We need a small two-wheeled toy robot that follows a printed line, finds its way through a printed maze and plays back short messages a child records on it. It's for the toy chain that takes most of our output. They reopen the price every year and want about 200,000 a year, so this is a cheap product and every piece and every minute of assembly counts. We run our own moulding presses, toolroom, pad printing and assembly lines, and buy circuit boards, pressings, die castings, turned parts, springs, rubber and electrical parts from the usual suppliers.

The mats are already printed: a black line 15 mm wide on white, with grey marks that it must tell from both. It should run at 0.15 m/s or better and not fall over when it starts or stops, even with a pencil (5 g) in each hand held out in front. It runs on two AAA cells (up to 10.5 x 44.5 mm each), 3 V, about 1.5 W. The child picks between off, play and path finding. Head and arms are posed by hand and must stay where they're put. Kids will also shove it along the table with the motors off.

The box gives us 135 mm of height, 120 mm of width with the arms down and 80 mm of depth. Keep it under 220 g with cells. For the toy safety tests, count on a 70 N pull on a hand in any pose, a 0.34 N m twist of the head and a 30 N push on the record button. Nobody gets at the cells without a tool, and the screw has to stay with its cover.

**Design reasoning**

**Standing up on two wheels**

Two driven wheels steer by their difference in speed, so the first question is what keeps the toy upright. Balancing would need a tilt sensor and a fast control loop, which a cheap toy can't carry. I give it a third point of support, a small roller 35.6 mm behind the axle. A fixed skid would be cheaper, but it would rub along the print all day.

A big head and two arms sit high, so braking tips the toy forward. I lean the whole body back by 6.5 degrees, which puts the neck's axis at the head's middle 15.5 mm behind the axle (6 cos 6.5° + 84 sin 6.5°). The cells stand in the back. I budget 160 g for everything but ballast. A steel block of 31 x 7 x 14 mm in the tail adds 23 g, 24 mm behind the axle. I estimate the centre of mass at 10.5 mm behind the axle and 41 mm up, which tips at atan(10.5/41) = 14 degrees. Taking the block out of that sum leaves 8.5 mm and 46 mm, or 10 degrees. With a pencil in each claw and the arms forward, I estimate that the tail lifts at 1.5 m/s². The controller therefore ramps every start and stop over 0.3 s, and a reversal over 0.6 s: 0.18/0.3 = 0.6 m/s².

**Getting two motors between the wheels**

A 38 mm tyre at 0.15 m/s turns at 75 rpm. The small 3 V can motor I chose runs at about 5,500 rpm under load, so I can reduce by 73 to 1 at most. I take 36/10 and then three times 36/14, which is 61 to 1: 90 rpm and 0.18 m/s.

Between the wheel wells there are 41.4 mm. Two motors end to end along the axle need 2 x (15 + 4 + 2.4) = 42.8 mm with shafts and tags, before any gear. So they stand upright side by side, and each pinion drives a crown gear that turns the motion through 90 degrees. A worm would turn it too, but it locks when a child pushes the toy, and then the teeth take the shove. With two spur stages instead of three, each wheel would need about 58 teeth. The pins would then stand 14.4 mm apart instead of 10, and lift the motors with them.

All gears are acetal, module 0.4, and all but the motor pinions run on two 2 mm steel pins that cross the whole case. Both sides share the pins and one split ABS case. The motor's rated 0.25 mN m becomes 0.25 x 61 x 0.65 = 10 mN m at each wheel. Accelerating 183 g at 0.6 m/s² takes 0.11 N, or 1 mN m per wheel. With a wheel held, the stalled motor gives 36 mN m, which is 36/7.2 = 5 N on the last pair of teeth and about 20 MPa at their roots. Acetal bears about 60.

**One seam for axle, shoulders and neck**

The torso splits into a front and a back shell, and the seam runs through the axle, the shoulders and the neck. Gearbox collars, shoulder stubs and the neck's flange are simply laid into the front half and trapped by the back. A left-right split would run through the speaker, the button and the mode slider, and the axle and shoulders would have to be threaded through closed holes. Four screws from behind close it. The upper two enter posts in the front shell and the lower two the gear case.

The neck is hollow for the two eye leads. Its flange meets ribs in the chest 48 degrees each way. At 0.34 N m and a lever of 9.5 mm, one rib takes 36 N on about 2.3 mm², or 16 MPa. Squeezed rubber rings hold the pose of neck, shoulder swing, shoulder lift and wrist.

Shoulder lift and elbow get no screws, which would work loose. Each turns on a moulded acetal pin. The elbow's is slotted so that two leaves press on the eye. Two leaves at about 15 N, with friction of 0.2 and a radius of 2.8 mm, hold some 17 N mm.

At the lift, such a leaf would also have to take a pull on the hand. With the arm straight out to the side, 70 N would bend one leaf 1.15 mm thick: (70 x 7.8/8)/0.45 mm³ = 150 MPa, over twice what acetal bears. So the lift's pin is solid, 4.3 mm thick and pressed into the shoulder's cheeks, and a rubber ring in the tongue's eye grips it. A pencil 53 mm out needs 2.6 N mm there, and the arm itself between 1 and 2. Squeezed by a fifth, the ring should press with about 0.6 N on each of the 13.4 mm round the pin. With friction of 0.5 and a radius of 2.1 mm that holds 0.6 x 13.4 x 0.5 x 2.1 = 8.4 N mm, but only if the ring is fitted dry.

**Cells, boards and floor sensors**

The cells stand side by side, one up and one down, so a single plate joins them at the foot. Their cover hooks in at the tail and takes one captive M2 screw into a brass insert.

The main board stands behind the chest with the record switch and microphone on its front. A post on the gear case backs it at the button: 30 N on 2.8 mm diameter is 5 MPa. Motors and speaker run on the cells' own voltage. The logic has its own 2.5 V supply, so that a motor's start doesn't reset it. The slider works a small switch board whose middle place is off.

Two infrared sensors look down 11 mm ahead of the axle. Each is centred 8 mm from the middle, close to the edge of a 15 mm line, so a drift darkens one signal and brightens the other. A black shroud gives each emitter and receiver its own tube.

**Making 200,000**

At this volume nearly everything is moulded. Shells, arms, wheels and gear case are ABS, the eye lens is polycarbonate, and the tyres are TPE stretched over a bead. Most torso walls are 1.8 mm and the main draft is 0.7 degrees. Where mould steels meet along a slope, it leans by 3.5 degrees. The gears on the pins are gated in sunk recesses, so that the stub stays under the face that rubs. Wheels, forearms, claws, shoulders and side bands serve both sides from one design. Upper arms and sleeves are mirrored pairs and need cavities of their own. Contacts are stamped steel, and the ballast is sawn bar. Motors, steel pins, rubber rings, speaker, connectors and screws are bought.

**Putting it together**

The gearbox is built as a unit in its open front half: shafts and motors are laid in, the other half is screwed on, and the wheels follow. Arms and head are units too. Speaker, button, slider, sensors and boards go into the front shell, then gearbox, head and arms. The cells' leads plug into the switch board, and their loop lets the back shell stand off while that is done. The steel block also bars the roller pin's way out. For repair, four screws open the torso and no lead has to be unsoldered.

**Against the brief**

- Size: met. 120 mm high of 135, 70 deep of 80, and about 103 wide of 120 with the arms down, since their stops leave them 12 degrees out.
- Mass: about 183 g by estimate, under 220. To be weighed.
- Speed: 0.18 m/s, met by calculation at 3 V. Speed falls roughly with voltage, so below 3 x 0.15/0.18 = 2.5 V it misses 0.15, well before the cells are empty. If you need 0.15 on worn cells too, which I still have to ask, the reduction must be smaller.
- Cells and power: two cells of 10.5 x 44.5 mm fit the bay, 21.8 wide and 48.4 between plates. About 0.45 A x 3 V = 1.35 W, to be measured.
- Line and grey marks: the spacing suits the line. Following it and telling grey apart are to be tested on the mats.
- Modes: met, with off in the middle.
- Maze and messages: not shown. Microphone, button and speaker are there, but the software isn't. How two sensors tell a maze's junctions, and how long a message can be, must be worked out.
- Starting and stopping with pencils: met by estimate, 0.6 against 1.5 m/s², but only while the software keeps its ramp. Switching off on the run cuts the power without a ramp, and is to be tested. So loaded, it won't stand on a 10 degree slope.
- Holding a pose: met by calculation at the elbow when new, 17 N mm against less than the lift's 4.6. Acetal leaves relax under constant load, so this needs a long test. At the lift it is met by estimate, 8.4 against 4.6 N mm. The grip of the rubber rings is to be measured, and the lift's first, since it has the least to spare.
- Shoving by hand: the train turns backwards. Hard shoves with weight on the wheels are to be tested.
- 70 N on a hand: the elbow pin misses narrowly on paper, even with the arm hanging. The pull puts (35 x 11.5/8)/1.6 mm³ = 31 MPa on each leaf's edges, and its own 15 N adds (15 x 11.5/8)/0.64 mm³ = 34. That is 65 against acetal's 60, so the leaves must be thicker and bent less. The forearm's cheeks join it through walls of 1.25 mm, which are to be pull tested. With the arm straight out to the side, the lift's solid pin holds on paper: (70 x 10.2/8)/7.6 mm³ = 12 MPa. Its press of 0.06 mm is small for moulded parts, so whether it stays in the cheeks is to be tested. Missed on paper with the arm out and the elbow bent. There the pull bends the upper arm's 3.2 mm tongue sideways: (70 x 16)/14 mm³ = 80 MPa, about twice what ABS bears. The 9 mm of tongue between the shoulder's cheeks also pry one of them outward with 70 x 25/9 = 194 N, 4.7 mm beyond the pin. Beside the pin's hole that is (194 x 4.7)/11 mm³ = 83 MPa, missed as well. Either could let an arm come off in a child's hand, so before release the tongue and the cheeks must both be thickened. How wide the shoulder then gets, and whether its stub and the cored part of the upper arm bear the same pull, has to be worked out. The whole arm is then to be pull tested. The model doesn't have these changes yet: its tongue, cheeks and leaves are still the thin ones.
- Head twist: the stop holds on paper, 16 MPa where ABS bears about 40. The rear half of the neck, which carries the twist to it, is to be tested.
- Button push: the post holds on paper, 5 MPa against the same 40. The switch itself is to be tested.
- Cell cover: met, with a tool needed and the screw captive.
- Price: not costed, nor are press hours and assembly minutes worked out for 200,000 a year. The number of moulds and the hand-soldered leads are where I would look first.

design.py (build123d, millimetres) builds the pieces and their assembly, and ends with product, the parts list, where each made piece names the folder of its shop programs. Its other words: bodies: what moves as one, the first standing still; joins: how the copies of a body hold; joints: a tree, each at 0 in the pose drawn; flexible: thin and springy; stops: copies that meet at the end of a range; couples: gears, screws, belts and cables; followers: pushed along until they touch; rolls: how it runs on the floor; cables: drawn only; order: each copy with the way it comes from, and how far; show: about six seconds of the product at work; along: threaded on before the wire is fixed; yearly: how many are made in a year; spec: the ratings, loads, sizes and flows of such a product; drives: what moves each axis; tools: tool points with their payload. Part 1 of 4:

FILE: design.py
"""A two-wheeled, line-following toy robot with hand-posed head and arms."""

import functools
import math

from build123d import *


# The body is drawn upright about the axle (x rearward, y to its right, z up) and leans back on its tail.
LEAN = 6.5
TYRE_R = 19
FRONT, BACK = -1, 1
SIDES = (-1, 1)  # left, right
WALL = 1.8
DRAFT, LEAST_DRAFT = 0.7, 0.55
SHUT_OFF = 3.5  # the lean of edges at which the steels of a mould meet
INSIDE_R = 0.6  # between the thin walls of visor, wheels and gear case

# Thread-forming screws
SCREW_D = 2
PILOT_D = 1.6
CLEAR_D = 2.2
HEAD_WELL_D = 4.1
POST_D = 4.4
WELL_FLOOR = 1.5
LONG_SCREW, SHORT_SCREW, WEIGHT_SCREW = 8, 5, 20

# Torso skin. Rows: height, front, back, half width at the seam, radius of the front corners
CHEST = ((-16.5, -10, 13.2, 18.4, 3), (-14.5, -13.8, 14.1, 21.2, 3.5), (-12.5, -16.2, 14.4, 22.4, 3.5), (-10, -18.3, 14.6, 22.9, 4),
         (-5, -20.1, 14.8, 23.6, 4), (3.5, -21.8, 15, 25.1, 4.5), (13, -22.4, 15.2, 26.8, 5), (21, -22, 15.4, 26.8, 4.5),
         (29, -20.3, 16, 25.9, 3), (36, -18.2, 16.5, 25.6, 2.5), (46, -14.3, 17.4, 24.5, 2.5), (54, -10.4, 17.9, 22.9, 2.5),
         (58, -8.1, 17, 22, 2.5), (61, -6, 14.8, 21.2, 2.5), (62.8, -3.9, 11.8, 20.4, 2.5), (63.8, -1.2, 9.5, 19, 2.5))
BELLY = ((-16.5, -10.6, 13.8, 19, 3.5), (-14.5, -14.4, 14.7, 21.8, 4), (-12.5, -16.8, 15, 23, 4), (-10, -18.8, 15.2, 23.5, 4.5),
         (-5, -20.6, 15.4, 24.2, 4.5), (3.5, -22.3, 15.6, 25.7, 5), (13, -22.9, 15.8, 27.5, 5.5), (21, -22.6, 16, 28, 5),
         (29, -21.1, 16.6, 27.6, 3.5), (36, -19, 17.1, 27.2, 3), (46, -15.1, 18, 26, 3), (54, -11.2, 18.5, 24.5, 3),
         (58, -8.9, 18, 23.6, 3), (61, -6.9, 17, 23, 3), (63, -4.7, 16, 22.4, 3), (64.2, -1.8, 15, 22, 3))
APRON_RISE = ((-17, 0.3), (5, 0.35), (15, 0.25), (23, 0), (31, -0.5))  # height, and how far the middle of the belly stands proud
# The rear column and tail. Rows: height, back, half width, corner radius
COLUMN = ((-17, 43.6, 18.5, 11), (-11, 43.8, 18.9, 11), (-8.3, 43.5, 19, 10.5), (-5.6, 41, 19.1, 9), (0, 35.3, 19.3, 6), (4, 31.2, 19.4, 4),
          (7, 28.8, 19.4, 3.2), (11, 27.5, 19.3, 3), (19, 26, 18.9, 3), (29, 24.4, 18.2, 3), (42, 22.7, 17.2, 3), (50, 22.1, 16.6, 3),
          (56, 21.7, 16.2, 3), (59.5, 20.8, 15.8, 3), (61.7, 19, 15.2, 3), (63.4, 15.6, 14, 3))
COLUMN_ROOT = 16
COLUMN_BACK_WALL = 3.1  # it carries the seat of the cover
FRONT_CROWN, BACK_CROWN = 80, 200
SIDE_DRAFT = 2.5
FLOOR_Z, CHEST_TOP, PANEL_TOP = -15.6, 63.3, 63.8
FLOOR_DRAFT, ROOF_DRAFT, BACK_ROOF_DRAFT = 1.5, 1, 3
FLOOR_WALL, CEILING_Z = 1.8, 61.5
TAIL_UNDERSIDE = ((14, -15.4), (31, -13.9), (48, -9.4))
# Half outlines (y, z) of the belt with the raised chest panel, of the belt on the back, and of the apron
PANEL = ((35, -20), (35, 20), (26, 29), (16, 34.5), (14.3, 36.8), (13.6, 50), (13, 67))
BELT = ((35, -20), (35, 20), (26, 29), (14, 35))
APRON = ((9.5, -18), (10.5, 0), (13, 15), (18, 30))
PLINTH_R = 12.2
SEAM_KNEE = 21
LIP, LIP_PLAY = 1.2, 0.1
SIDE_LIP = ((25.2, 27), (24.3, 42))

# Wheel wells and fenders
ARCH_R, WELL_Y = 21.1, 22.5
ARCH_FRONT_END, ARCH_BACK_END = 7, -9.5
FENDER_FOOT = (20.5, -9.2)  # the middle of the rear fender's end
FENDER = ((24.2, 17), (23.5, 27), (22.9, 29.8), (22.3, 31))  # radius, y
FENDER_PLAN = {FRONT: ((5, 30.4), (-6, 30.1), (-12.5, 28.5), (-17.5, 24)), BACK: ((-5, 30.4), (10, 30.2), (19, 29.9), (26, 29.3))}
COLLAR_D, COLLAR_END = 7.6, 22.3

# Shoulders and neck
SHOULDER_X, SHOULDER_Z = 6, 54.3
RECESS_R, RECESS_Y, RECESS_DISH, RECESS_WALL = 10.1, 20.4, 2.5, 1.6
STUB_D, STUB_WALL, STUB_FLANGE_D, STUB_FLANGE, FLANGE = 8, 2, 11.2, 1.6, 1.2
RING_CORD, RING_GAP = 1.5, 1.2  # greased friction rings, squeezed by a fifth
RING_RAMP = (0.5, 1.2)  # the lead-in over which each shell meets them: deep, long
NECK_D = 17
JOURNAL_D, NECK_FLANGE_D, NECK_BORE_D = 13, 16.5, 9.8
NAPE_FLANGE_R, NECK_TURN = 10.5, 48  # the ends of the nape's wider flange meet two ribs in the chest
RUN = 0.2  # running play of moulded journals, on the diameter

# Chest controls
SLIDER_Z, SLOT_L, SLOT_H, SLIDER_TRAVEL = 54.3, 12.6, 4.2, 2
SLIDER_SEAT_X, SLIDER_TILT, SLIDER_FLANGE, SLIDER_PLAY = -8.7, 29, (15.4, 6.2), 0.1
KNOB_L, KNOB_PROUD = 7.6, 2.3
MIC_Z, MIC_HOLE_D, MIC_ARC_R = 40.3, 2, 2.4
MIC_D, MIC_H = 6, 2.2
BUTTON_Z, BUTTON_D, BUTTON_FACE_X, BUTTON_TILT, BUTTON_DOME_R = 29.8, 8.9, -21.6, 12, 13
BUTTON_SEAT_X, BUTTON_FLANGE_D, BUTTON_KEY = -17.3, 11.4, 1.6
BUTTON_IDLE, TACT_TRAVEL = 0.3, 0.25  # the idle stroke keeps the switch open at the worst sizes
DISH_D, DISH_NECK_W, DISH_DEPTH = 15.6, 7, 0.35
SPEAKER_Z, GRILLE_PITCH, GRILLE = 7.6, 3.4, (4, 10, 4)
SPEAKER_D, SPEAKER_X, SPEAKER_H = 20, -17.8, 4
SENSOR_X, SENSOR_Y, SENSOR_OVAL = -9.5, 8, (11.4, 6.2)
SENSOR_PITCH, SHROUD_H, SHROUD_FLANGE = 4.8, 4.6, (-2.5, 4, 14.3, 1.1)  # flange: front, back, half length, thickness

# Screws that close the torso: y, z
UPPER_SCREW, LOWER_SCREW = (12.5, 52.2), (15, 4.7)
UPPER_POST_X, LOWER_POST_X = 5.5, 17.2

# Boards: front face, and the places (y, z) of their screws
BOARD = 1.0
MAIN_X, MAIN_SCREW = -11.8, (15.5, 29.3)  # the pins of its sockets are cropped to 1 mm after soldering, to clear the chest
MAIN_OUTLINE = ((19, 19), (19, 40.5), (14, 44.2))
MAIN_LEG = (9.5, 3.5)  # the inner lower corner of the leg that carries the regulators
SWITCH_X, SWITCH_SCREW = -1.2, (5.6, 47.4)
SWITCH_OUTLINE = ((9.4, 44.6), (9.4, 58))
SWITCH_BODY, SWITCH_KNOB = (11, 3.8, 3.5), (1.5, 2.5)
TACT_W, TACT_BODY_H, TACT_H = 6, 3.5, 4.3
SENSOR_OUTLINE = ((-5.6, 14), (3.4, 14))
EYE_OUTLINE, EYE_BOARD_X, EYE_BOARD_Z = ((12.5, -8.4), (15.5, -6.4), (15.5, 4.1)), -15.5, -2.2
SPEAKER_TAGS = ((6.2, 4.6), (7.4, 1.8))
EYE_SCREWS_Z = (0.8, -5.7)
# Connectors: pitch, from the last pole to the end, width, height, floor of the socket, and the flange of the plug above it
PICOBLADE, JST_PH = (1.25, 1.5, 3.2, 4.2, 1.4, 1.4), (2, 1.95, 4.5, 6, 1.2, 2)
# Sockets on the backs of the main board and, for the cells, of the switch board: series, poles, y, z, and how each stands
SOCKETS = {"supply": (JST_PH, 3, -8.5, 41.2, "level"), "eyes": (PICOBLADE, 3, 9.15, 41.6, "level"),
           "left motor": (PICOBLADE, 2, -16.2, 38, "upright"), "right motor": (PICOBLADE, 2, 16.2, 38, "upright"),
           "speaker": (PICOBLADE, 2, 6.5, 23.2, "edge"), "sensors": (PICOBLADE, 4, -7.5, 23.2, "edge"), "cells": (JST_PH, 2, 0, 47.2, "level")}
# Holes for soldered leads, in each board's own coordinates
SWITCH_PADS = {"supply": (7.4, -2.2), "mode": (7.4, -0.1), "ground": (7.4, 2)}
SENSOR_PADS = {"supply": (-4.2, -12.2), "left": (-4.2, -10.2), "right": (-4.2, -8.2), "ground": (-4.2, -6.2)}
EYE_PADS = {"anodes": (-5.2, -4.4), "cathodes": (-7.6, -4.4)}
WIRE, POWER_WIRE = (0.7, 2.6), (1, 3.1)  # 30 and 26 AWG: diameter, radius of the bends
# Two fences on the bay's back keep the cells' leads from the screw bosses and back up the gear case; a rib beside each grips its lead
FENCE_Y, FENCE_Z, FENCE_T, LEAD_CLIP_Z, LEAD_CLIP_H = 8.4, (20, 44), 1, (34, 38), 4.6

# Battery bay for two IEC LR03 (AAA) cells, 10.5 x 44.5 at most
CELL_D, CELL_L, CELL_X, CELL_Y = 10.3, 44.3, 19, 5.45
BAY_HALF, BAY_Z, BAY_FLOOR_X, BAY_WALL = 10.9, (-2.5, 46.5), 13.6, 1.2
CONTACT_T, CONTACT_H, CONTACT_W, CONTACT_Y = 0.3, 8, 10, 5.75
LUG_W, LUG_X, LUG_TOP, LUG_HOLE = 2.4, -1.35, 3.6, (2.4, 1)  # bent over behind the bay's floor; hole: height, diameter
LUG_SLOTS = (1, 1.8)  # their heights at the foot and at the head, where a lead's crimp and soldered joint pass too
GUIDE_W, GUIDE_T, GUIDE_H = 1.2, 0.95, 2  # they stay under the cells
MARK, MARK_PIP, MARK_SIGN, MARK_H = (6.6, 28), (2.6, 1.8), (4, 1), 0.15  # a cell's outline with its poles, raised on the floor
SPRING_D, SPRING_WIRE, SPRING_FREE = 4, 0.4, 6.5
SPRING_L = BAY_Z[1] - BAY_Z[0] - 2 * CONTACT_T - CELL_L

# Battery cover. Rows: height, back, half width of its bevelled sides where they pass COVER_ROOT, corner radius
COVER = ((-5.6, 41, 26, 1), (0, 35.3, 22, 1), (4, 31.3, 19.3, 1), (7, 28.9, 17.8, 1), (11, 27.8, 16.9, 1), (19, 26.7, 16.1, 1),
         (29, 26.2, 15.3, 1), (42, 26.1, 14.5, 1), (51, 26.1, 14.2, 1))
COVER_ROOT, COVER_BEVEL, COVER_GAP = 22, 35, 0.15
COVER_OUTLINE = ((10.6, -3.9), (12.2, 4.7), (13.6, 19), (14.3, 48.8))
COVER_BROW = ((26.1, 45.9), (21.9, 48.9))
COVER_SEAT = ((20.3, 62), (20.3, 48), (20.7, 42), (22.4, 29), (24, 19), (25.5, 11), (26.6, 6), (28.9, 2.8), (39.2, -7.5))
COVER_HOLLOW = ((22.4, 46.8), (24.6, 45.2), (24.7, 29), (25.2, 19), (26.2, 11), (26.2, 8))
EAR_Z, EAR_R, EAR_FACE_X, EAR_NOTCH = 51.2, 4.7, 21.9, 1.7
EAR_BOSS_D, EAR_BOSS_X, EAR_SWING, COVER_SCREW_X, EAR_FLOOR = 6.4, 14.8, 2, 19.6, 1.3
# The captive screw: its thread draws back into the ear's boss as far as the retaining washer
COVER_SCREW_L, COVER_THREAD, COVER_WAIST, RETAINER = 8, 3, 1.4, (1.55, 4.3, 0.4)  # washer: bore, outside, thickness
INSERT_D, INSERT_L = 3, 4  # M2 heat-set insert
LABEL, LABEL_Z, LABEL_DEPTH = (16.5, 26.5), 25, 0.25
TAB_W, TAB = 8, ((31.6, 0.9), (37.9, -5.4), (36.3, -5.4), (31.6, -0.7))
TAB_WINDOW = (33.2, 36.7)  # from the end of the bay's wall to the tail's lip

# Tail roller
ROLLER_R, ROLLER_W, ROLLER_BEHIND = 4.3, 7.6, 35.6
NOTCH_Z = -8.9
ROLLER_PIN_D, ROLLER_PIN_L, ROLLER_ENTRY = 1.5, 12, 3.4  # the pin goes in so far ahead of its seats
ROLLER_GATE = (2.2, 1.2, 0.5)  # the dimple in one end that takes the gate's vestige: off the axis, across its floor, deep
ROLLER_X = ROLLER_BEHIND * math.cos(math.radians(LEAN)) + (TYRE_R - ROLLER_R) * math.sin(math.radians(LEAN))
ROLLER_Z = ROLLER_BEHIND * math.sin(math.radians(LEAN)) - (TYRE_R - ROLLER_R) * math.cos(math.radians(LEAN))

# The steel weight keeps the tail down with the arms held forward, and bars the roller's way out. It lies between ribs
WEIGHT, WEIGHT_X, WEIGHT_HOLE, WEIGHT_HOLE_D, WEIGHT_PLAY = (31, 7, 14), 32.4, (10.8, -8), 2.4, 0.1

# Head, about the middle of its groove on the neck's axis
HEAD_Z, HEAD_HALF = 84, 29.4
HEAD_PROFILE = ((33, 0), (31.2, 4.6), (28.2, 8.7), (24, 12.2), (18, 15.3), (9.5, 17.5), (0, 18.1), (-8, 17.4), (-14.6, 15.9), (-20.1, 13.5),
                (-23.4, 10.2), (-25.8, 5.6), (-27, 0), (-25.8, -6), (-23.1, -10.8), (-19.8, -14.4), (-15.3, -16.9), (-8.5, -18.7), (0, -19.4),
                (10, -18.6), (18.2, -16.6), (24.8, -13.1), (29.4, -8.8), (31.9, -4.4))
FULL_FRONT, FULL_BACK, FULL_HEIGHT = 2.3, 2, 2.1  # 2 is an ellipse
HEAD_WALL = 2
GROOVE = (-1.9, 1.8)
RIM_BEVEL, WINDOW_BEVEL = 0.85, 0.9
SKIRT_INSET, BAND_INSET, BAND_T, BAND_END = 1.5, 0.9, 1.4, 11.6
BAND_PEGS, BAND_PEG_D, BAND_LUG_D, BAND_LUG_T = ((-6, 24.4), (7, 24.4)), 2, 4.2, 1.6
HEAD_SCREW = (21, -6.8)
CROWN_LUG_T, CROWN_LUG_R = 1.7, 2.6
BROW = ((3.2, 5.6), (5.4, 9.3))
WINDOW_TOP, WINDOW_SIDE, WINDOW_BOTTOM = ((14.3, 9), (18.4, 5.8)), (20.7, 0), ((18.3, -6.6), (14.4, -9.5), (0, -10.5))
BAND_TIP_Y, BAND_TAB_W = WINDOW_SIDE[0] + 0.1, 1.6  # the tab on the rear lug takes the gate
VISOR_INSET, VISOR_WALL, VISOR_GAP = 0.7, 1.4, 0.2
VISOR_BACK_X, VISOR_EAR_T, VISOR_SCREW, VISOR_RIB = -12, 1, (6, -12.6), (10, 6.5)
# Eye windows: the middle line (y, z) of each stroke, and its width. The lower stroke is narrower, but it and the dot are wide enough for the lens to fill
EYE_STROKES = ((((14.8, 0.8), (9.6, 0.8), (6, -0.5), (3.7, -3.5)), 1.9), (((12.1, -2.7), (9.6, -2.7), (8.2, -3.3), (7.2, -4.5)), 1.1))
EYE_DOT, EYE_Y = (14.1, -2.8), 9.3
LENS, LENS_T, LENS_LEG = (33.6, 11.4), 1.2, (13, -5.8)

# Arms. Shoulder: y outward from the floor of the recess, z up from the swing axis
LIFT_Y, LIFT_Z = 11.1, 1.5
SHOULDER_T, SHOULDER_EDGE = 9, 1.6
SHOULDER_OUTLINE = ((-3, 8.8), (2, 8.8), (8, 8.1), (13.2, 6), (15.8, 1.5), (14.2, -2.7), (10, -5.8), (4.5, -7.8), (-3, -8.9))
CHEEK_BOSS_R, CHEEK_BOSS_H, CHEEK_GROOVE_R, CHEEK_GROOVE = 4, 0.6, 6.6, (145, 188, 230)
TONGUE_T, TONGUE_R, TONGUE_LOBE = 3.2, 4.2, 5.5
LIFT_PIN_D, LIFT_RING_D, LIFT_SEAT_D = 4.2, 4, 5.8  # the seat in the tongue takes a friction ring, which is stretched on the pin and runs dry
ELBOW_PIN_D, ELBOW_PIN_BORE, ELBOW_W = 5.4, 3.2, 16.4
# Spring pins. On the diameter of the cheeks' holes: the pin's ends, their crush ribs, its waist, and the eye of tongue or knuckle
PIN_PRESS, PIN_RIBS, PIN_WAIST, EYE_PLAY = 0.06, 0.3, -0.1, 0.2
ELBOW_LEAVES = (3, 11.5, 0.15)  # the slot's width and length, and how far the eye bends each leaf
PIN_PAD, RIB_W, LEAD_IN = (2.4, 2.4), 0.4, 0.3  # pad: across, along
GRIP_CORD, WRIST_SEAT_D, WRIST_SEAT = 1, 6.6, 1.4  # the friction ring round the claw's stem
UPPER_L, UPPER_T, UPPER_W, UPPER_TOP, UPPER_SLANT = 21, 7, 9, -6.2, 15
SLEEVE_T, SLEEVE_END, SLEEVE_BARB, SLEEVE_CREASE = 1.25, -15.6, 0.35, 0.12
KNUCKLE_R, KNUCKLE_W, CHEEK_R, HEEL_Z = 4.5, 8.8, 4.6, -0.8
KNUCKLE_RIB, KNUCKLE_RIB_Z = (6.8, 1.1, 0.4), -16.5
RELIEF_R = 3.75  # where the forearm's heel passes the knuckle
FOREARM_L, FOREARM_W, FOREARM_ROUND = 22.5, 11.4, 0.6
FOREARM_FRONT = ((-3.3, -4), (-5.9, -7.8), (-6.3, -15), (-5.9, -FOREARM_L))
FOREARM_BACK = 6
FOREARM_POCKET = (7.8, -7.5, -17.9)
CLAW_Z, CLAW_OD, CLAW_ID, CLAW_L, CLAW_DRAFT = -9.9, 17, 9.4, 15, 3
CLAW_TIPS = (-73, 45)  # from the arm's line, front and back
STEM_D, STEM_BORE, STEM_GROOVE_D, STEM_HEAD = 5, 1.7, 3.8, 1.8
KEEPER, KEEPER_PLAY = (7.2, 7.6, 1.5), 0.1
SWING_POSE, LIFT_POSE = 5, 15
LIFT_RANGE, ELBOW_RANGE, NECK_RANGE = [-3, 90], [0, 92], [-NECK_TURN, NECK_TURN]  # between the moulded stops

# Wheels, z outward from the inner face of the tyre
TYRE_Y, TYRE_W, TREAD_TEETH, TREAD_DEPTH = 23.5, 7, 90, 0.8
TYRE_STRETCH = 0.022
RIM_R, DOME_H, HUB_D, HUB_H = 15.8, 10.2, 5.7, 10.5
RIM_T, DOME_T, BEAD, SOCKET_D, SOCKET_END, HUB_FLOOR = 1.4, 2.2, (0.6, 2), 7.8, 5.5, 1.2
SPOKES, SPOKE_DEPTH, SPOKE_POSE = 5, 1.1, -2
SPOKE_ROOT_R, SPOKE_END_R, SPOKE_HALF, SPOKE_RIB = 5.3, 15, 1.8, (0.75, 0.5)

# Gear train, 10 : 36/14 : 36/14 : 36/14 : 36 on two cross pins
MODULE, MOTOR_TEETH, WHEEL_TEETH, PINION_TEETH = 0.4, 10, 36, 14
SHIFT, MOTOR_SHIFT, ADDENDUM, BACKLASH, PRESSURE = 0.25, 0.3, 1.1, 0.08, math.radians(20)
STAGE, FIRST_STAGE = WHEEL_TEETH / PINION_TEETH, WHEEL_TEETH / MOTOR_TEETH
CENTRES = MODULE * (WHEEL_TEETH + PINION_TEETH) / 2
PIN_D, PIN_L, GEAR_BORE = 2, 38, 2.15
GEAR_HUB_D, GEAR_HUB, WHEEL_FACE, PINION_FACE, END_FLOAT = 4.2, 0.3, 2, 2.6, 0.1
GEAR_L = GEAR_HUB + WHEEL_FACE + PINION_FACE
CROWN_TEETH_R, CROWN_DISC, CROWN_THRUST_R = (6.9, 7.85), 1.1, 6.3
MOTOR_Y, MOTOR_Z, MOTOR = 6.6, 20.4, (12, 10, 15)  # FF-N20 can: across, over the flats, long
MOTOR_SHAFT, MOTOR_BOSS, MOTOR_TAGS = (1.5, 4), (4, 0.8), 4.2
MOTOR_PINION_L, MOTOR_TAG_H = 2.7, 2.4
CROWN_ROOT_Y = MOTOR_Y + MODULE * (MOTOR_TEETH / 2 + 1.25 + MOTOR_SHIFT)
SECOND_Y = CROWN_ROOT_Y + CROWN_DISC
THIRD_Y = SECOND_Y + PINION_FACE + END_FLOAT
OUTPUT_Y = SECOND_Y + GEAR_L + END_FLOAT
SHAFT_D, SHAFT_FLATS = 4.8, 3.8
CASE_R, CASE_WALL, CASE_WEB, CASE_ROOM_Y, CASE_Y = 8.1, 1.2, 0.7, 18.1, 20
CASE_SCREW, CASE_LUG = (16.3, 29.3), (-5.2, 3)
MOUNT_SCREW, MOUNT_LUG = (17, -11.3), (-2.4, 1.2)
FOOT_SCREW, CASE_PEG, CASE_PEG_D, CASE_PEG_L = (0, MOUNT_SCREW[1]), (9, MOUNT_SCREW[1]), 2, 2.2
CASE_RAMP, BORE_LEAD = (0.8, 20), 0.2  # lead-ins of the chambers (deep, angle) and of the gears' bores
GEAR_GATE_R, GEAR_GATE_D, GATE_RECESS = 1.55, 0.7, (1.1, 0.6, 10)  # the gears' pin gates, and the recess for the vestige: across its floor, deep, draft
MOTOR_BLOCK_X = MOTOR[1] / 2 + 0.05 + CASE_WALL
PROP_D, PROP_PLAY = 2.8, 0.05  # the post that takes a push on the record button from the main board


def slope(angle):
    return math.tan(math.radians(angle))


def polar(r, angle):
    return r * math.cos(math.radians(angle)), r * math.sin(math.radians(angle))


def across(x):
    """The plane across the body at x; its sketch axes are y and z."""
    return Plane.YZ.offset(x)


def pair(place):
    """A place (y, z) and its mirror image."""
    return [(side * place[0], place[1]) for side in SIDES]


def whole(half):
    """A symmetric outline from its right half."""
    return [*half, *((-y, z) for y, z in reversed(half))]


def outline(plane, points, radius=0.0):
    with BuildSketch(plane) as shape:
        turn = sum(a[0] * b[1] - a[1] * b[0] for a, b in zip(points, [*points[1:], points[0]]))
        Polygon(*(points if turn > 0 else points[::-1]), align=None)
        if radius:
            fillet(shape.vertices(), radius)
    return shape.sketch


def panel(plane, u0, u1, v0, v1, radius=0.0):
    return outline(plane, [(u0, v0), (u1, v0), (u1, v1), (u0, v1)], radius)


def drafted(sketch, reach, angle=DRAFT, behind=0.0):
    """The sketch drawn out along the vector reach, narrowing by angle (widening if negative), and carried on behind its plane."""
    way, solids = Vector(reach).normalized(), []
    for face in sketch.faces():
        solid = Solid.extrude(face.moved(Location(way * -behind)), Vector(reach) + way * behind)
        sides = [f for f in solid.faces() if abs(f.normal_at().dot(way)) < 0.5]
        solids.append(solid.draft(sides, Plane(face.center(), z_dir=way), angle) if angle else solid)
    return solids


def rod(start, end, d, angle=0.0):
    """A round post or hole, d across at its start and narrowing by angle."""
    line = Vector(end) - Vector(start)
    plane = Plane(start, z_dir=line)
    return Solid.make_cone(d / 2, d / 2 - line.length * slope(angle), line.length, plane) if angle else Solid.make_cylinder(d / 2, line.length, plane)


def rods(places, x0, x1, d, angle=0.0):
    return [rod((x0, y, z), (x1, y, z), d, angle) for y, z in places]


def pilots(places, mouth, depth):
    """Holes for thread-forming screws, from x = mouth forward."""
    return rods(places, mouth + 0.5, mouth - depth, PILOT_D + 0.08, LEAST_DRAFT)


def side_view(points, half=60.0):
    """An outline (x, z) drawn out to both sides."""
    return drafted(outline(Plane.XZ, points), (0, half, 0), 0, half)


def turned(points, axis=Axis.Z):
    """A solid of revolution from its section: (r, z) about z, or (r, y) about y."""
    with BuildPart() as body:
        revolve(outline(Plane.XZ if axis == Axis.Z else Plane.XY, points), axis)
    return body.part


def both_sides(solids):
    return [*solids, *(solid.mirror(Plane.XZ) for solid in solids)]


def stroke(plane, points, width):
    """A band with round ends along a straight and an arc, or along an arc alone."""
    with BuildSketch(plane) as band:
        with BuildLine() as path:
            if len(points) > 3:
                Line(*points[:2])
                JernArc(*_bend(points[0], points[1], points[3]))
            else:
                ThreePointArc(*points)
        add(Face(path.wire().offset_2d(width / 2)))
    return band.sketch


def _bend(a, b, c):
    """Start, tangent, radius and angle of the arc that leaves the line a-b at b and ends at c."""
    along, chord = (Vector(b) - Vector(a)).normalized(), Vector(c) - Vector(b)
    half = math.atan2(along.cross(chord).Z, along.dot(chord))
    return b, along, abs(chord.length / 2 / math.sin(half)), math.degrees(2 * half)


# ---------------------------------------------------------------- sculpted bodies


def even(rows, count):
    """Rows at even steps, on curves that pass through the given ones and never overshoot them."""
    steps = [math.hypot(b[0] - a[0], max(abs(b[1] - a[1]), abs(b[2] - a[2]))) for a, b in zip(rows, rows[1:])]
    rates = [[(v - u) / h for u, v in zip(a, b)] for a, b, h in zip(rows, rows[1:], steps)]
    slopes = [rates[0], *([2 * p * q / (p + q) if p * q > 0 else 0 for p, q in zip(a, b)] for a, b in zip(rates, rates[1:])), rates[-1]]
    out = []
    for i in range(count):
        s, k = i * sum(steps) / (count - 1), 0
        while k < len(steps) - 1 and s > steps[k]:
            s, k = s - steps[k], k + 1
        t, h = s / steps[k], steps[k]
        out.append([(1 + 2 * t) * (1 - t) ** 2 * a + t * (1 - t) ** 2 * h * p + t * t * (3 - 2 * t) * b + t * t * (t - 1) * h * q
                    for a, b, p, q in zip(rows[k], rows[k + 1], slopes[k], slopes[k + 1])])
    return out


def between(table, z):
    for (z0, a), (z1, b) in zip(table, table[1:]):
        if z <= z1:
            break
    return a + (b - a) * (z - z0) / (z1 - z0)


def section(way, z, tip, half, corner, crown, root, start, lean):
    """A level section: a crowned end at x = tip, round corners, and sides that lean in from half at x = root."""
    centre, k = way * tip - crown, slope(lean)
    rise = half - corner * math.hypot(1, k) - (centre - way * root) * k
    run = (rise * k + math.sqrt((crown - corner) ** 2 * (1 + k * k) - rise * rise)) / (1 + k * k)
    first, last = math.degrees(math.atan2(rise - k * run, run)), 90 - lean
    arc = [(way * (centre + run + u), rise - k * run + v) for u, v in (polar(corner, a) for a in (first, (first + last) / 2, last))]
    a, b, c, d = ([Vector(x, side * y, z) for side in SIDES] for x, y in (*arc, (start, half + way * (root - start) * k)))
    return Wire([Edge.make_line(d[0], c[0]), Edge.make_three_point_arc(c[0], b[0], a[0]), Edge.make_three_point_arc(a[0], (tip, 0, z), a[1]),
                 Edge.make_three_point_arc(a[1], b[1], c[1]), Edge.make_line(c[1], d[1]), Edge.make_line(d[1], d[0])])


def hull(rows, way, crown, root, start, lean=SIDE_DRAFT, wall=0.0, end_wall=None, count=30):
    """A loft through rows (z, tip, half width, corner radius); with a wall, the room inside it."""
    rows, wires = even(rows, count), []
    for k, (z, tip, half, corner) in enumerate(rows):
        a, b = rows[max(k - 1, 0)], rows[min(k + 1, count - 1)]
        steep = [min(math.hypot(1, (b[i] - a[i]) / (b[0] - a[0])), 1.8) for i in (1, 2)]
        tip -= way * (wall if end_wall is None else end_wall) * steep[0]
        wires.append(section(way, z, tip, half - wall * steep[1], max(corner - wall, 1), crown, root(z), start, lean))
    return Solid.make_loft(wires)


def seam_x(z):
    """The torso's seam runs through the axle and the shoulders."""
    return SHOULDER_X * min(max((z - SEAM_KNEE) / (SHOULDER_Z - SEAM_KNEE), 0), 1)


@functools.cache
def torso_hull(table, way, wall=0.0):
    if way == FRONT:
        return hull([(z, front, half, corner) for z, front, _, half, corner in table], way, FRONT_CROWN, seam_x, 12, wall=wall)
    return hull([(z, back, half, 2) for z, _, back, half, _ in table], way, BACK_CROWN, seam_x, -5, wall=wall)


def apron_hull():
    rows = [(z, front - between(APRON_RISE, z), half, corner) for z, front, _, half, corner in BELLY if z < APRON_RISE[-1][0]]
    return hull(rows, FRONT, FRONT_CROWN, seam_x, -6, count=17)


@functools.cache
def column_hull(wall=0.0, end_wall=None):
    return hull(COLUMN, BACK, BACK_CROWN, lambda z: COLUMN_ROOT, 7, 3, wall, end_wall, 34)


def cover_hull(wall=0.0):
    return hull(COVER, BACK, BACK_CROWN, lambda z: COVER_ROOT, 16, COVER_BEVEL, wall, count=22)


def narrowing(y, fullness):
    return (1 - abs(y) ** fullness) ** (1 / fullness)


@functools.cache
def egg(inset=0.0):
    """The head's skin, or a face that lies inset under it: its side profile, shrinking toward both ears."""
    count, profile, wires = len(HEAD_PROFILE), [], []
    for k, (x, z) in enumerate(HEAD_PROFILE):
        along = (Vector(HEAD_PROFILE[(k + 1) % count]) - Vector(HEAD_PROFILE[k - 1])).normalized()
        profile.append((x - inset * along.Y, z + inset * along.X))
    steps = [0.0]
    for a, b in zip(HEAD_PROFILE, [*HEAD_PROFILE[1:], HEAD_PROFILE[0]]):
        steps.append(steps[-1] + math.dist(a, b))
    for angle in range(-85, 86, 10):
        y = math.sin(math.radians(angle))
        points = [(x * narrowing(y, FULL_FRONT if x < 0 else FULL_BACK), y * (HEAD_HALF - inset), z * narrowing(y, FULL_HEIGHT)) for x, z in profile]
        wires.append(Wire([Edge.make_spline(points, periodic=True, parameters=steps)]))
    return Solid.make_loft(wires)


def head_plan(inset, z):
    """The outline of the head at its groove, inset, in the plane at z."""
    front, back, points = min(HEAD_PROFILE)[0] + inset, max(HEAD_PROFILE)[0] - inset, []
    for angle in range(180, 540, 12):
        x, y = polar(1, angle)
        points.append((front * narrowing(y, FULL_FRONT) if x < 0 else back * narrowing(y, FULL_BACK), y * (HEAD_HALF - inset), z))
    return Face(Wire([Edge.make_spline(points, periodic=True)]))


# ---------------------------------------------------------------- torso


def torso_half(way, shift=0.0):
    """All that lies on one side of the seam."""
    return side_view([*((seam_x(z) + shift, z) for z in (-70, SEAM_KNEE, SHOULDER_Z, 120)), (way * 110, 120), (way * 110, -70)], 90)


def levels(way, top, floor_wall=0.0, roof_draft=ROOF_DRAFT):
    """What lies between the drafted roof and the underside."""
    roof = [(x, top - way * (x - SHOULDER_X) * slope(roof_draft)) for x in (way * TAIL_UNDERSIDE[-1][0], -way * 15)]
    with BuildPart() as room:
        with BuildSketch(Plane.XZ):
            with BuildLine():
                if way == FRONT:
                    Polyline(*roof, *((x, FLOOR_Z + floor_wall - x * slope(FLOOR_DRAFT)) for x, _ in reversed(roof)), close=True)
                else:
                    tail = [(x, z + floor_wall) for x, z in TAIL_UNDERSIDE]
                    rise = (TAIL_UNDERSIDE[0][1] - FLOOR_Z) / TAIL_UNDERSIDE[0][0]
                    Polyline(tail[-1], *roof, (roof[1][0], FLOOR_Z + floor_wall + roof[1][0] * rise), tail[0])
                    ThreePointArc(*tail)
            make_face()
        extrude(amount=50, both=True)
    return room.part


def lips(play=0.0):
    """Tongues on the front shell's sides and floor, which enter rebates of the back shell"""
    (y0, z0), (y1, z1) = SIDE_LIP
    with BuildPart() as tongues:
        add(both_sides(drafted(outline(across(-4), [(y0 + play, z0 - play), (y1 + play, z1 + play), (20, z1 + play), (20, z0 - play)]), (14, 0, 0), 0)))
        add(drafted(panel(across(-4), -14 - play, 14 + play, FLOOR_Z + FLOOR_WALL / 2 - play, FLOOR_Z + 4), (14, 0, 0), 0))
        add(torso_half(FRONT, LIP + play), mode=Mode.INTERSECT)
    return tongues.part


def fenders(way):
    plan = FENDER_PLAN[way]
    with BuildPart() as drums:
        add(turned([(0, FENDER[0][1]), *FENDER, (0, FENDER[-1][1])], Axis.Y))
        with BuildSketch() as top_view:
            with BuildLine():
                Spline(*plan)
                Polyline(plan[-1], (plan[-1][0], 0), (plan[0][0], 0), plan[0])
            make_face()
        extrude(amount=30, both=True, mode=Mode.INTERSECT)
        if way == FRONT:
            foot = [(10, ARCH_FRONT_END + 0.7), (-30, ARCH_FRONT_END + 1.5)]
        else:
            foot = [(x, FENDER_FOOT[1] + (x - FENDER_FOOT[0]) * slope(SHUT_OFF)) for x in (-10, 30)]
        add(side_view([*foot, (way * 30, 30), (-way * 10, 30)]), mode=Mode.INTERSECT)
    return both_sides(drums.solids())


def wheel_wells(way):
    with BuildPart() as wells:
        with BuildSketch(Plane.XZ):
            Circle(ARCH_R)
            add(panel(Plane.XY, -30, 30, -70, ARCH_FRONT_END if way == FRONT else ARCH_BACK_END - 0.4))
        extrude(amount=-90)
        floor = [(way * x, WELL_Y + x * slope(DRAFT)) for x in (-8, 35)]
        add(drafted(outline(Plane.XY, [*floor, (floor[1][0], 95), (floor[0][0], 95)]), (0, 0, 30), 0, 75), mode=Mode.INTERSECT)
    return both_sides(wells.solids())


def well_walls(way):
    """The wall and ceiling between each wheel and the inside"""
    inner, ceiling = WELL_Y - WALL, ARCH_R + 0.2
    shape = outline(across(0), [(inner, -20), (WELL_Y, -20), (WELL_Y, ceiling), (32, ceiling), (32, ceiling + WALL), (inner, ceiling + WALL)])
    return both_sides(drafted(shape, (way * 30, 0, 0), -DRAFT, 7))


def shoulder_recesses(way):
    with BuildPart() as dish:
        add(rod((SHOULDER_X, RECESS_Y, SHOULDER_Z), (SHOULDER_X, 90, SHOULDER_Z), 2 * RECESS_R))
        fillet(dish.edges().filter_by(GeomType.CIRCLE).sort_by(Axis.Y)[0], RECESS_DISH)
    return both_sides([dish.solid().rotate(Axis((SHOULDER_X, RECESS_Y, 0), (0, 0, way)), LEAST_DRAFT)])


def shoulder_walls(way):
    shape = panel(across(SHOULDER_X), RECESS_Y - RECESS_WALL, 40, SHOULDER_Z - RECESS_R - RECESS_WALL, 75, RECESS_DISH + RECESS_WALL)
    return both_sides(drafted(shape, (way * 25, 0, 0), -DRAFT, 9))


def neck_bore():
    return rod((SHOULDER_X, 0, CEILING_Z - 1), (SHOULDER_X, 0, 120), JOURNAL_D + RUN)


def torso_bores():
    """The half bores along the seam, for gearbox collars, shoulder stubs and neck."""
    return [neck_bore(), *both_sides([rod((0, WELL_Y - 3, 0), (0, WELL_Y + 1, 0), COLLAR_D + RUN / 2),
                                      rod((SHOULDER_X, RECESS_Y - 3, SHOULDER_Z), (SHOULDER_X, RECESS_Y + 1, SHOULDER_Z), STUB_D + RUN)])]


def ring_ramps():
    """Lead-ins on both sides of the seam, where the shells close over the friction rings of neck and shoulders"""
    (deep, long), wall = RING_RAMP, RECESS_Y - RECESS_WALL
    vee = lambda face: [(SHOULDER_X - 2 * long, face - deep), (SHOULDER_X, face + deep), (SHOULDER_X + 2 * long, face - deep)]
    reach = STUB_D / 2 + RING_CORD + 0.3
    shoulder = drafted(outline(Plane.XY.offset(SHOULDER_Z), vee(wall)), (0, 0, reach), 0, reach)
    return side_view(vee(CEILING_Z), JOURNAL_D / 2 + RING_CORD + 0.3) + both_sides(shoulder)


def torso_room(way, less=0.0):
    """The inside of a shell before its ribs and posts; less thins its walls."""
    with BuildPart() as room:
        add(torso_hull(CHEST, way, WALL - less))
        if way == BACK:
            add(column_hull(WALL - less, COLUMN_BACK_WALL - less))
            with BuildSketch(Plane.XZ) as drum:
                Circle(ARCH_R + 0.6 + less)
                add(outline(Plane.XY, [(-2, ARCH_BACK_END + WALL - less), (30, ARCH_BACK_END + WALL + 0.6 - less), (30, 30), (-2, 30)]), mode=Mode.INTERSECT)
            extrude(amount=WELL_Y - 1 + less, both=True)
        add(levels(way, CEILING_Z + less, FLOOR_WALL - less), mode=Mode.INTERSECT)
    return room.part


def sensor_place():
    """On the inner face of the belly's floor, between the two sensor windows."""
    return Pos(SENSOR_X, 0, FLOOR_Z + FLOOR_WALL - SENSOR_X * slope(FLOOR_DRAFT)) * Rot(0, FLOOR_DRAFT, 0)


def sensor_ovals(grow=0.0):
    with BuildSketch() as ovals:
        with Locations(*((0, side * SENSOR_Y) for side in SIDES)):
            SlotOverall(SENSOR_OVAL[0] + 2 * grow, SENSOR_OVAL[1] + 2 * grow, rotation=90)
    return ovals.sketch


def sensor_windows(depth=4.0):
    return drafted(sensor_ovals(0.12).moved(Pos(sensor_place().position)), (0, 0, -depth), -DRAFT, 2)


def behind_slider_seat(x, z, shift=0.0):
    """All that lies behind a plane with the chest's slope at the slider, through (x + shift, z)."""
    return side_view([(x + shift - 8 * slope(SLIDER_TILT), z - 8), (x + shift + 8 * slope(SLIDER_TILT), z + 8), (x + 20, z + 8), (x + 20, z - 8)], 15)


def slider_seat(grow=0.0):
    """The track in which the slider's flange runs"""
    length, height = SLIDER_FLANGE[0] / 2 + SLIDER_TRAVEL + SLIDER_PLAY + grow, SLIDER_FLANGE[1] / 2 + 0.15 + grow
    with BuildPart() as track:
        add(drafted(panel(across(-3), -length, length, SLIDER_Z - height, SLIDER_Z + height), (-10, 0, 0), 0))
        add(behind_slider_seat(SLIDER_SEAT_X, SLIDER_Z, -grow), mode=Mode.INTERSECT)
    return track.part


def shroud_seat():
    """The flat on which the sensor shroud's flange is glued"""
    front, back, half, _ = SHROUD_FLANGE
    return [solid.moved(sensor_place()) for solid in drafted(panel(Plane.XY, front - 0.15, back, -half - 0.15, half + 0.15), (0, 0, 3), 0)]


def neck_stops():
    """Two ribs under the chest's roof, whose ends face the nape's flange squarely"""
    ends = [(SHOULDER_X + x, y) for x, y in (polar(r, 90 + NECK_TURN) for r in (NECK_FLANGE_D / 2 + RUN, NAPE_FLANGE_R + 0.4))]
    foot = CEILING_Z - RING_GAP - FLANGE - 0.2
    with BuildPart() as rib:
        add(drafted(outline(Plane.XY.offset(foot - 1), [*ends, (-12, ends[1][1] + 0.15), (-12, ends[0][1] - 0.15)]), (0, 0, 6), 0))
        add(side_view([(2, foot), (-14, foot - 0.2), (-14, 70), (2, 70)]), mode=Mode.INTERSECT)
    return both_sides(rib.solids())

def make_front_shell():
    """Chest and belly, with the posts that carry boards and gearbox."""
    with BuildPart() as chest:
        add(torso_hull(CHEST, FRONT))
        add(levels(FRONT, CHEST_TOP, 20), mode=Mode.INTERSECT)
    with BuildPart() as apron:
        add(apron_hull())
        add(drafted(outline(across(-8), whole(APRON)), (-20, 0, 0), 1), mode=Mode.INTERSECT)
    with BuildPart() as dish:
        with BuildSketch(across(-14)):
            with Locations((0, BUTTON_Z)):
                Circle(DISH_D / 2)
            with Locations((0, (BUTTON_Z + MIC_Z) / 2)):
                SlotCenterToCenter(MIC_Z - BUTTON_Z, DISH_NECK_W, rotation=90)
        extrude(amount=-12)
        add(torso_hull(BELLY, FRONT, DISH_DEPTH), mode=Mode.SUBTRACT)
    with BuildPart() as room:
        add(torso_room(FRONT))
        add(slider_seat())
        add(shroud_seat())
        add(rods([(0, BUTTON_Z)], BUTTON_SEAT_X, BUTTON_SEAT_X + 3, BUTTON_FLANGE_D + 0.3))
        add(well_walls(FRONT) + shoulder_walls(FRONT) + neck_stops(), mode=Mode.SUBTRACT)
        posts = ((UPPER_SCREW, UPPER_POST_X), (SWITCH_SCREW, SWITCH_X), (MAIN_SCREW, MAIN_X), (MOUNT_SCREW, MOUNT_LUG[0]))
        for place, x in posts:
            add(rods(pair(place), x, -25, POST_D, -DRAFT), mode=Mode.SUBTRACT)
        add(both_sides(drafted(panel(across(MOUNT_LUG[0]), MOUNT_SCREW[0] - 1.6, MOUNT_SCREW[0] + 1.6, FLOOR_Z, MOUNT_SCREW[1]), (-20, 0, 0), -DRAFT)), mode=Mode.SUBTRACT)
        add(rods([(0, SPEAKER_Z)], SPEAKER_X + 2.5, -25, SPEAKER_D + 2.6, -DRAFT), mode=Mode.SUBTRACT)
        add(rods([(0, BUTTON_Z)], BUTTON_SEAT_X, -25, BUTTON_FLANGE_D + 0.4, -DRAFT), mode=Mode.SUBTRACT)
        add(rods([(0, MIC_Z)], MAIN_X - 0.8, -25, MIC_D + 2.2, -DRAFT), mode=Mode.SUBTRACT)
        key_top = BUTTON_Z - BUTTON_FLANGE_D / 2 - 0.15
        add(both_sides(drafted(panel(across(BUTTON_SEAT_X + 1.8), BUTTON_KEY / 2 + 0.2, BUTTON_KEY / 2 + 1.3, key_top - 1.6, key_top), (-10, 0, 0), -DRAFT)), mode=Mode.SUBTRACT)
    with BuildPart() as seats:
        add(rods([(0, SPEAKER_Z)], SPEAKER_X, SPEAKER_X + 4, SPEAKER_D + 0.3))
        add(rods([(0, SPEAKER_Z)], SPEAKER_X + 1, -25, SPEAKER_D - 2, DRAFT) + rods([(0, MIC_Z)], MAIN_X - 1, -25, MIC_D - 0.1, 0))
        add(torso_hull(CHEST, FRONT, WALL - 0.1), mode=Mode.INTERSECT)
        add(rods([(0, MIC_Z)], MAIN_X - MIC_H - 0.1, MAIN_X, MIC_D + 0.2))
    with BuildPart() as half:
        add(torso_half(FRONT))
        add(lips())
    with BuildPart() as shell:
        # Skin: belly with belt and chest panel, apron, chest and fenders
        add(torso_hull(BELLY, FRONT))
        add(drafted(outline(across(SHOULDER_X), whole(PANEL)), (-35, 0, 0), DRAFT, 8), mode=Mode.INTERSECT)
        add(apron.part)
        add(levels(FRONT, PANEL_TOP), mode=Mode.INTERSECT)
        add(chest.part)
        add(fenders(FRONT))
        add(half.part, mode=Mode.INTERSECT)
        add(wheel_wells(FRONT) + shoulder_recesses(FRONT), mode=Mode.SUBTRACT)
        add(dish.part, mode=Mode.SUBTRACT)
        add(room.part, mode=Mode.SUBTRACT)
        add(seats.part, mode=Mode.SUBTRACT)
        # Openings for slider, microphone, button and speaker
        with BuildSketch(across(-26)):
            with Locations((0, SLIDER_Z)):
                SlotOverall(SLOT_L, SLOT_H)
        extrude(amount=26 + SLIDER_SEAT_X + 3, mode=Mode.SUBTRACT)
        with BuildSketch(across(-26)):
            with Locations((0, MIC_Z)):
                Circle(MIC_HOLE_D / 2)
                for middle in (0, 180):
                    add(stroke(Plane.XY, [polar(MIC_ARC_R, middle + a) for a in (-55, 0, 55)], 1))
            with Locations((0, BUTTON_Z)):
                Circle((BUTTON_D + RUN + 0.1) / 2)
            for k, length in enumerate(GRILLE):
                with Locations((0, SPEAKER_Z + (k - 1) * GRILLE_PITCH)):
                    SlotOverall(length, 1.2)
        extrude(amount=26 + MAIN_X - 1, mode=Mode.SUBTRACT)
        rim = Pos(BUTTON_FACE_X + 1.4, 0, BUTTON_Z) * Rot(0, BUTTON_TILT + 3 - 90, 0)
        add(turned([(0, -0.7), (BUTTON_D / 2 - 0.5, -0.7), (DISH_D / 2 - 0.4, 0.45), (DISH_D / 2 - 0.4, 3), (0, 3)]).moved(rim), mode=Mode.SUBTRACT)
        add(torso_bores() + sensor_windows(), mode=Mode.SUBTRACT)
        add(ring_ramps(), mode=Mode.SUBTRACT)
        for (place, x), depth in zip(posts, (8, 6, 5.3, 6)):
            add(pilots(pair(place), x, depth), mode=Mode.SUBTRACT)
    return shell.part


def cover_outline(x, grow=0.0, lift=0.0):
    """The cover with its ear, in the plane at x; lift opens it upward, so that the cover can tilt out."""
    *lower, (half, top) = COVER_OUTLINE
    with BuildSketch(across(x)) as shape:
        Polygon(*whole([*lower, (half, top + lift / 4)]), align=None)
        with Locations((0, EAR_Z + lift - EAR_R)):
            SlotCenterToCenter(2 * EAR_R, 2 * EAR_R, rotation=90)
        corners = [v for v in shape.vertices() if abs(v.Y - top - lift / 4) < 0.01 or abs(v.Y - lower[0][1]) < 0.01]
        fillet(corners, 1.2)
        if grow:
            offset(amount=grow)
    return shape.sketch


def behind_cover_seat(shift=0.0):
    seat = [(x + shift, z) for x, z in COVER_SEAT]
    return side_view([*seat, (110, seat[-1][1]), (110, seat[0][1])], 30)


def battery_bay(grow=0.0):
    shape = panel(across(BAY_FLOOR_X), -BAY_HALF - grow, BAY_HALF + grow, BAY_Z[0] - grow, BAY_Z[1] + grow)
    return drafted(shape, (30, 0, 0), -DRAFT if grow < BAY_WALL else -0.6, grow)


def screw_wells(grow=0.0):
    return [well for place, x in ((UPPER_SCREW, UPPER_POST_X), (LOWER_SCREW, LOWER_POST_X))
            for well in rods(pair(place), x + WELL_FLOOR - min(grow * 1.4, WELL_FLOOR), 45, HEAD_WELL_D + 2 * grow, -LEAST_DRAFT)]


def ear_pocket(grow=0.0):
    """It is longer upward, the way that the cover's boss swings out."""
    with BuildSketch(across(EAR_BOSS_X - grow)) as shape:
        with Locations((0, EAR_Z + EAR_SWING / 2)):
            SlotCenterToCenter(EAR_SWING, EAR_BOSS_D + 0.3 + 2 * grow, rotation=90)
    return drafted(shape.sketch, (14, 0, 0), -DRAFT)


def cell_marks():
    """Which way each cell goes in: the left one has its plus pole up"""
    with BuildSketch(across(BAY_FLOOR_X)) as marks:
        for side in SIDES:
            with Locations(Pos(side * CELL_Y, sum(BAY_Z) / 2) * Rot(0, 0, 180 * (side > 0))):
                Rectangle(*MARK)
                with Locations((0, MARK[1] / 2)):
                    Rectangle(MARK_PIP[0], 2 * MARK_PIP[1])
                with Locations(*((0, end * (MARK[1] / 2 - MARK_SIGN[0])) for end in SIDES)):
                    Rectangle(*MARK_SIGN, mode=Mode.SUBTRACT)
                with Locations((0, MARK[1] / 2 - MARK_SIGN[0])):
                    Rectangle(*MARK_SIGN, rotation=90, mode=Mode.SUBTRACT)
    return drafted(marks.sketch, (MARK_H, 0, 0), 0, 0.1)


def lead_fences():
    root, tip = BAY_FLOOR_X - BAY_WALL + 0.3, BAY_FLOOR_X - BAY_WALL - LEAD_CLIP_H
    clip = FENCE_Y - POWER_WIRE[0] - 0.05
    ribs = ((MOTOR_BLOCK_X + PROP_PLAY, FENCE_Y, FENCE_Z), (tip, clip - FENCE_T, LEAD_CLIP_Z))
    return both_sides([rib for x, y, span in ribs for rib in drafted(panel(across(x), y, y + FENCE_T, *span), (root - x, 0, 0), -LEAST_DRAFT)])


def weight_ribs():
    """Two ribs on the floor and two under the bay, between which the weight slides in."""
    (y, z), half, reach = WEIGHT_HOLE, WEIGHT[1] / 2 + WEIGHT_PLAY, (-WEIGHT[2] - 0.5, 0, 0)
    spans = ((y - 0.8, y + 0.8, FLOOR_Z, z - half), (y - 2.8, y - 1.2, z + half, BAY_Z[0] - 0.8))
    return both_sides([rib for span in spans for rib in drafted(panel(across(WEIGHT_X), *span), reach, LEAST_DRAFT, 6)])


def tab_sill():
    """The slope on which the tab's window meets its channel, from the tail's lip up to the end of the bay's wall"""
    (front, back), z = TAB_WINDOW, COVER_OUTLINE[0][1] - COVER_GAP
    return (back, z), (front, z + (back - front) * slope(SHUT_OFF))


def tab_channel():
    """Room under the tail's skin for the cover's tab; its roof runs on as a shallow groove under the bay"""
    (x, z), (lip, edge), front = TAB[1], tab_sill(), BAY_FLOOR_X - BAY_WALL - 1
    roof = [lip, edge, (front, edge[1] + (edge[0] - front) * slope(LEAST_DRAFT))]
    return side_view([(front, z - 0.8), (x + 1, z - 0.8), *roof], TAB_W / 2 + 0.3)


def tab_window():
    lip, edge = tab_sill()
    return side_view([edge, lip, (60, lip[1]), (60, 3), (edge[0], 3)], TAB_W / 2 + 0.3)


def roller_notch():
    """It widens downward, the way that its slide draws."""
    shape = panel(Plane.XY.offset(NOTCH_Z), ROLLER_X - ROLLER_ENTRY - ROLLER_R - 0.3, TAIL_UNDERSIDE[-1][0], -ROLLER_W / 2 - 0.2, ROLLER_W / 2 + 0.2)
    return drafted(shape, (0, 0, -30), -SHUT_OFF)


def roller_room():
    """The top of the roller's pocket, open to the inside"""
    with BuildPart() as room:
        with BuildSketch(Plane.XZ):
            with Locations((ROLLER_X, ROLLER_Z)):
                Circle(ROLLER_R + 0.3)
                add(outline(Plane.XY, [(0, 0), (0, ROLLER_R + 0.3), (-12, ROLLER_R + 0.5), (-12, 0)]))
            add(panel(Plane.XY, 0, 60, -25, NOTCH_Z - 0.5), mode=Mode.SUBTRACT)
        extrude(amount=ROLLER_W / 2 + 0.2, both=True)
    return room.part


def roller_seats():
    """The pin's two seats, which are shut below, open toward the weight, and 0.04 tight at their end"""
    r, reach = ROLLER_PIN_D / 2 - 0.02, ROLLER_ENTRY + 2
    with BuildPart() as seats:
        with BuildSketch(Plane.XZ):
            with Locations((ROLLER_X, ROLLER_Z)):
                Circle(r)
                add(outline(Plane.XY, [(0, -r), (0, r), (-reach, r + reach * slope(2)), (-reach, -r - reach * slope(2))]))
        extrude(amount=ROLLER_PIN_L / 2 + 0.1, both=True)
    return seats.part


def roller_entry():
    """The slot in the floor through which the pin goes up, before it is pushed back into its seats"""
    x, half, ends = ROLLER_X - ROLLER_ENTRY, ROLLER_PIN_D / 2 + 0.1, ROLLER_PIN_L / 2 + 0.15
    return drafted(panel(Plane.XY.offset(ROLLER_Z), x - half, x + half, -ends, ends), (0, 0, -30), -2)


def make_back_shell():
    """Back and tail, with the battery bay."""
    with BuildPart() as belt:
        add(torso_hull(BELLY, BACK))
        add(drafted(outline(across(SHOULDER_X), whole(BELT)), (20, 0, 0), DRAFT, 12), mode=Mode.INTERSECT)
    with BuildPart() as plinth:
        add(rod((SHOULDER_X, 0, CEILING_Z - 2), (SHOULDER_X, 0, PANEL_TOP + 1), 2 * PLINTH_R))
        add(levels(BACK, PANEL_TOP), mode=Mode.INTERSECT)
    with BuildPart() as seat:
        add(drafted(cover_outline(15, COVER_GAP, EAR_NOTCH), (35, 0, 0), 0))
        add(behind_cover_seat(), mode=Mode.INTERSECT)
    with BuildPart() as bay:
        add(battery_bay())
        # A rib between the cells, and the guides behind which the contacts stand
        add(drafted(panel(across(BAY_FLOOR_X), -0.7, 0.7, BAY_Z[0] + 6, BAY_Z[1] - 6), (2.4, 0, 0), 3, 1), mode=Mode.SUBTRACT)
        for end, way in zip(BAY_Z, (1, -1)):
            near, far = end + way * (CONTACT_T + 0.15), end + way * (CONTACT_T + 0.15 + GUIDE_T)
            spans = [(BAY_HALF - GUIDE_W, BAY_HALF + 1), (-BAY_HALF - 1, GUIDE_W - BAY_HALF), (-1.4, 1.4)]
            for y0, y1 in spans:
                add(drafted(panel(across(BAY_FLOOR_X), y0, y1, near, far), (GUIDE_H, 0, 0), 0, 1), mode=Mode.SUBTRACT)
        add(drafted(panel(across(BAY_FLOOR_X), -0.6, 0.6, BAY_Z[1] - 1, BAY_Z[1] + 1), (GUIDE_H, 0, 0), 0, 1), mode=Mode.SUBTRACT)
    with BuildPart() as room:
        add(torso_room(BACK))
        add(well_walls(BACK) + shoulder_walls(BACK), mode=Mode.SUBTRACT)
        add(battery_bay(BAY_WALL), mode=Mode.SUBTRACT)
        add(screw_wells(1.1), mode=Mode.SUBTRACT)
        add(rods([(0, EAR_Z)], EAR_BOSS_X - INSERT_L - 0.5, 25, 2 * INSERT_D + 0.4, -DRAFT), mode=Mode.SUBTRACT)
        add(ear_pocket(1.2), mode=Mode.SUBTRACT)
        add(lead_fences(), mode=Mode.SUBTRACT)
        cheek = panel(across(ROLLER_X - ROLLER_ENTRY - 1.1), ROLLER_W / 2 + 0.3, ROLLER_PIN_L / 2 + 1.4, FLOOR_Z, ROLLER_Z + 2.4)
        add(both_sides(drafted(cheek, (15, 0, 0), -DRAFT)) + wall_posts(WEIGHT_HOLE, WEIGHT_X, 12, POST_D, 3.4, -90), mode=Mode.SUBTRACT)
        add(weight_ribs(), mode=Mode.SUBTRACT)
    with BuildPart() as shell:
        # Skin: chest, belt, column with tail, fenders and the plinth under the neck
        add(torso_hull(CHEST, BACK))
        add(belt.part)
        add(column_hull())
        add(levels(BACK, CHEST_TOP, 0, BACK_ROOF_DRAFT), mode=Mode.INTERSECT)
        add(fenders(BACK))
        add(plinth.part)
        add(torso_half(BACK), mode=Mode.INTERSECT)
        add(wheel_wells(BACK) + shoulder_recesses(BACK), mode=Mode.SUBTRACT)
        add(room.part, mode=Mode.SUBTRACT)
        add(lips(LIP_PLAY), mode=Mode.SUBTRACT)
        add(torso_bores(), mode=Mode.SUBTRACT)
        add(ring_ramps(), mode=Mode.SUBTRACT)
        # Battery bay, with its polarity marks and slots for the contacts' lugs
        add(seat.part, mode=Mode.SUBTRACT)
        add(bay.part, mode=Mode.SUBTRACT)
        add(cell_marks())
        for end, way, high in zip(BAY_Z, (1, -1), LUG_SLOTS):
            slot = panel(across(BAY_FLOOR_X), CONTACT_Y - LUG_W / 2 - 0.2, CONTACT_Y + LUG_W / 2 + 0.2, end, end + way * high)
            add(both_sides(drafted(slot, (-2, 0, 0), 0, 0.5)), mode=Mode.SUBTRACT)
        add(tab_channel() + tab_window(), mode=Mode.SUBTRACT)
        # Screw wells, the hole for the cover's insert, and the pilots for the weight
        add(screw_wells() + ear_pocket(), mode=Mode.SUBTRACT)
        add(rods(pair(UPPER_SCREW) + pair(LOWER_SCREW), 0, 21, CLEAR_D) + rods([(0, EAR_Z)], 0, 21, INSERT_D), mode=Mode.SUBTRACT)
        add(rods(pair(WEIGHT_HOLE), WEIGHT_X - 0.5, WEIGHT_X + WEIGHT_SCREW - WEIGHT[2] + 0.8, PILOT_D + 0.08, LEAST_DRAFT), mode=Mode.SUBTRACT)
        add(roller_notch(), mode=Mode.SUBTRACT)
        add(roller_room(), mode=Mode.SUBTRACT)
        add(roller_seats(), mode=Mode.SUBTRACT)
        add(roller_entry(), mode=Mode.SUBTRACT)
    return shell.part
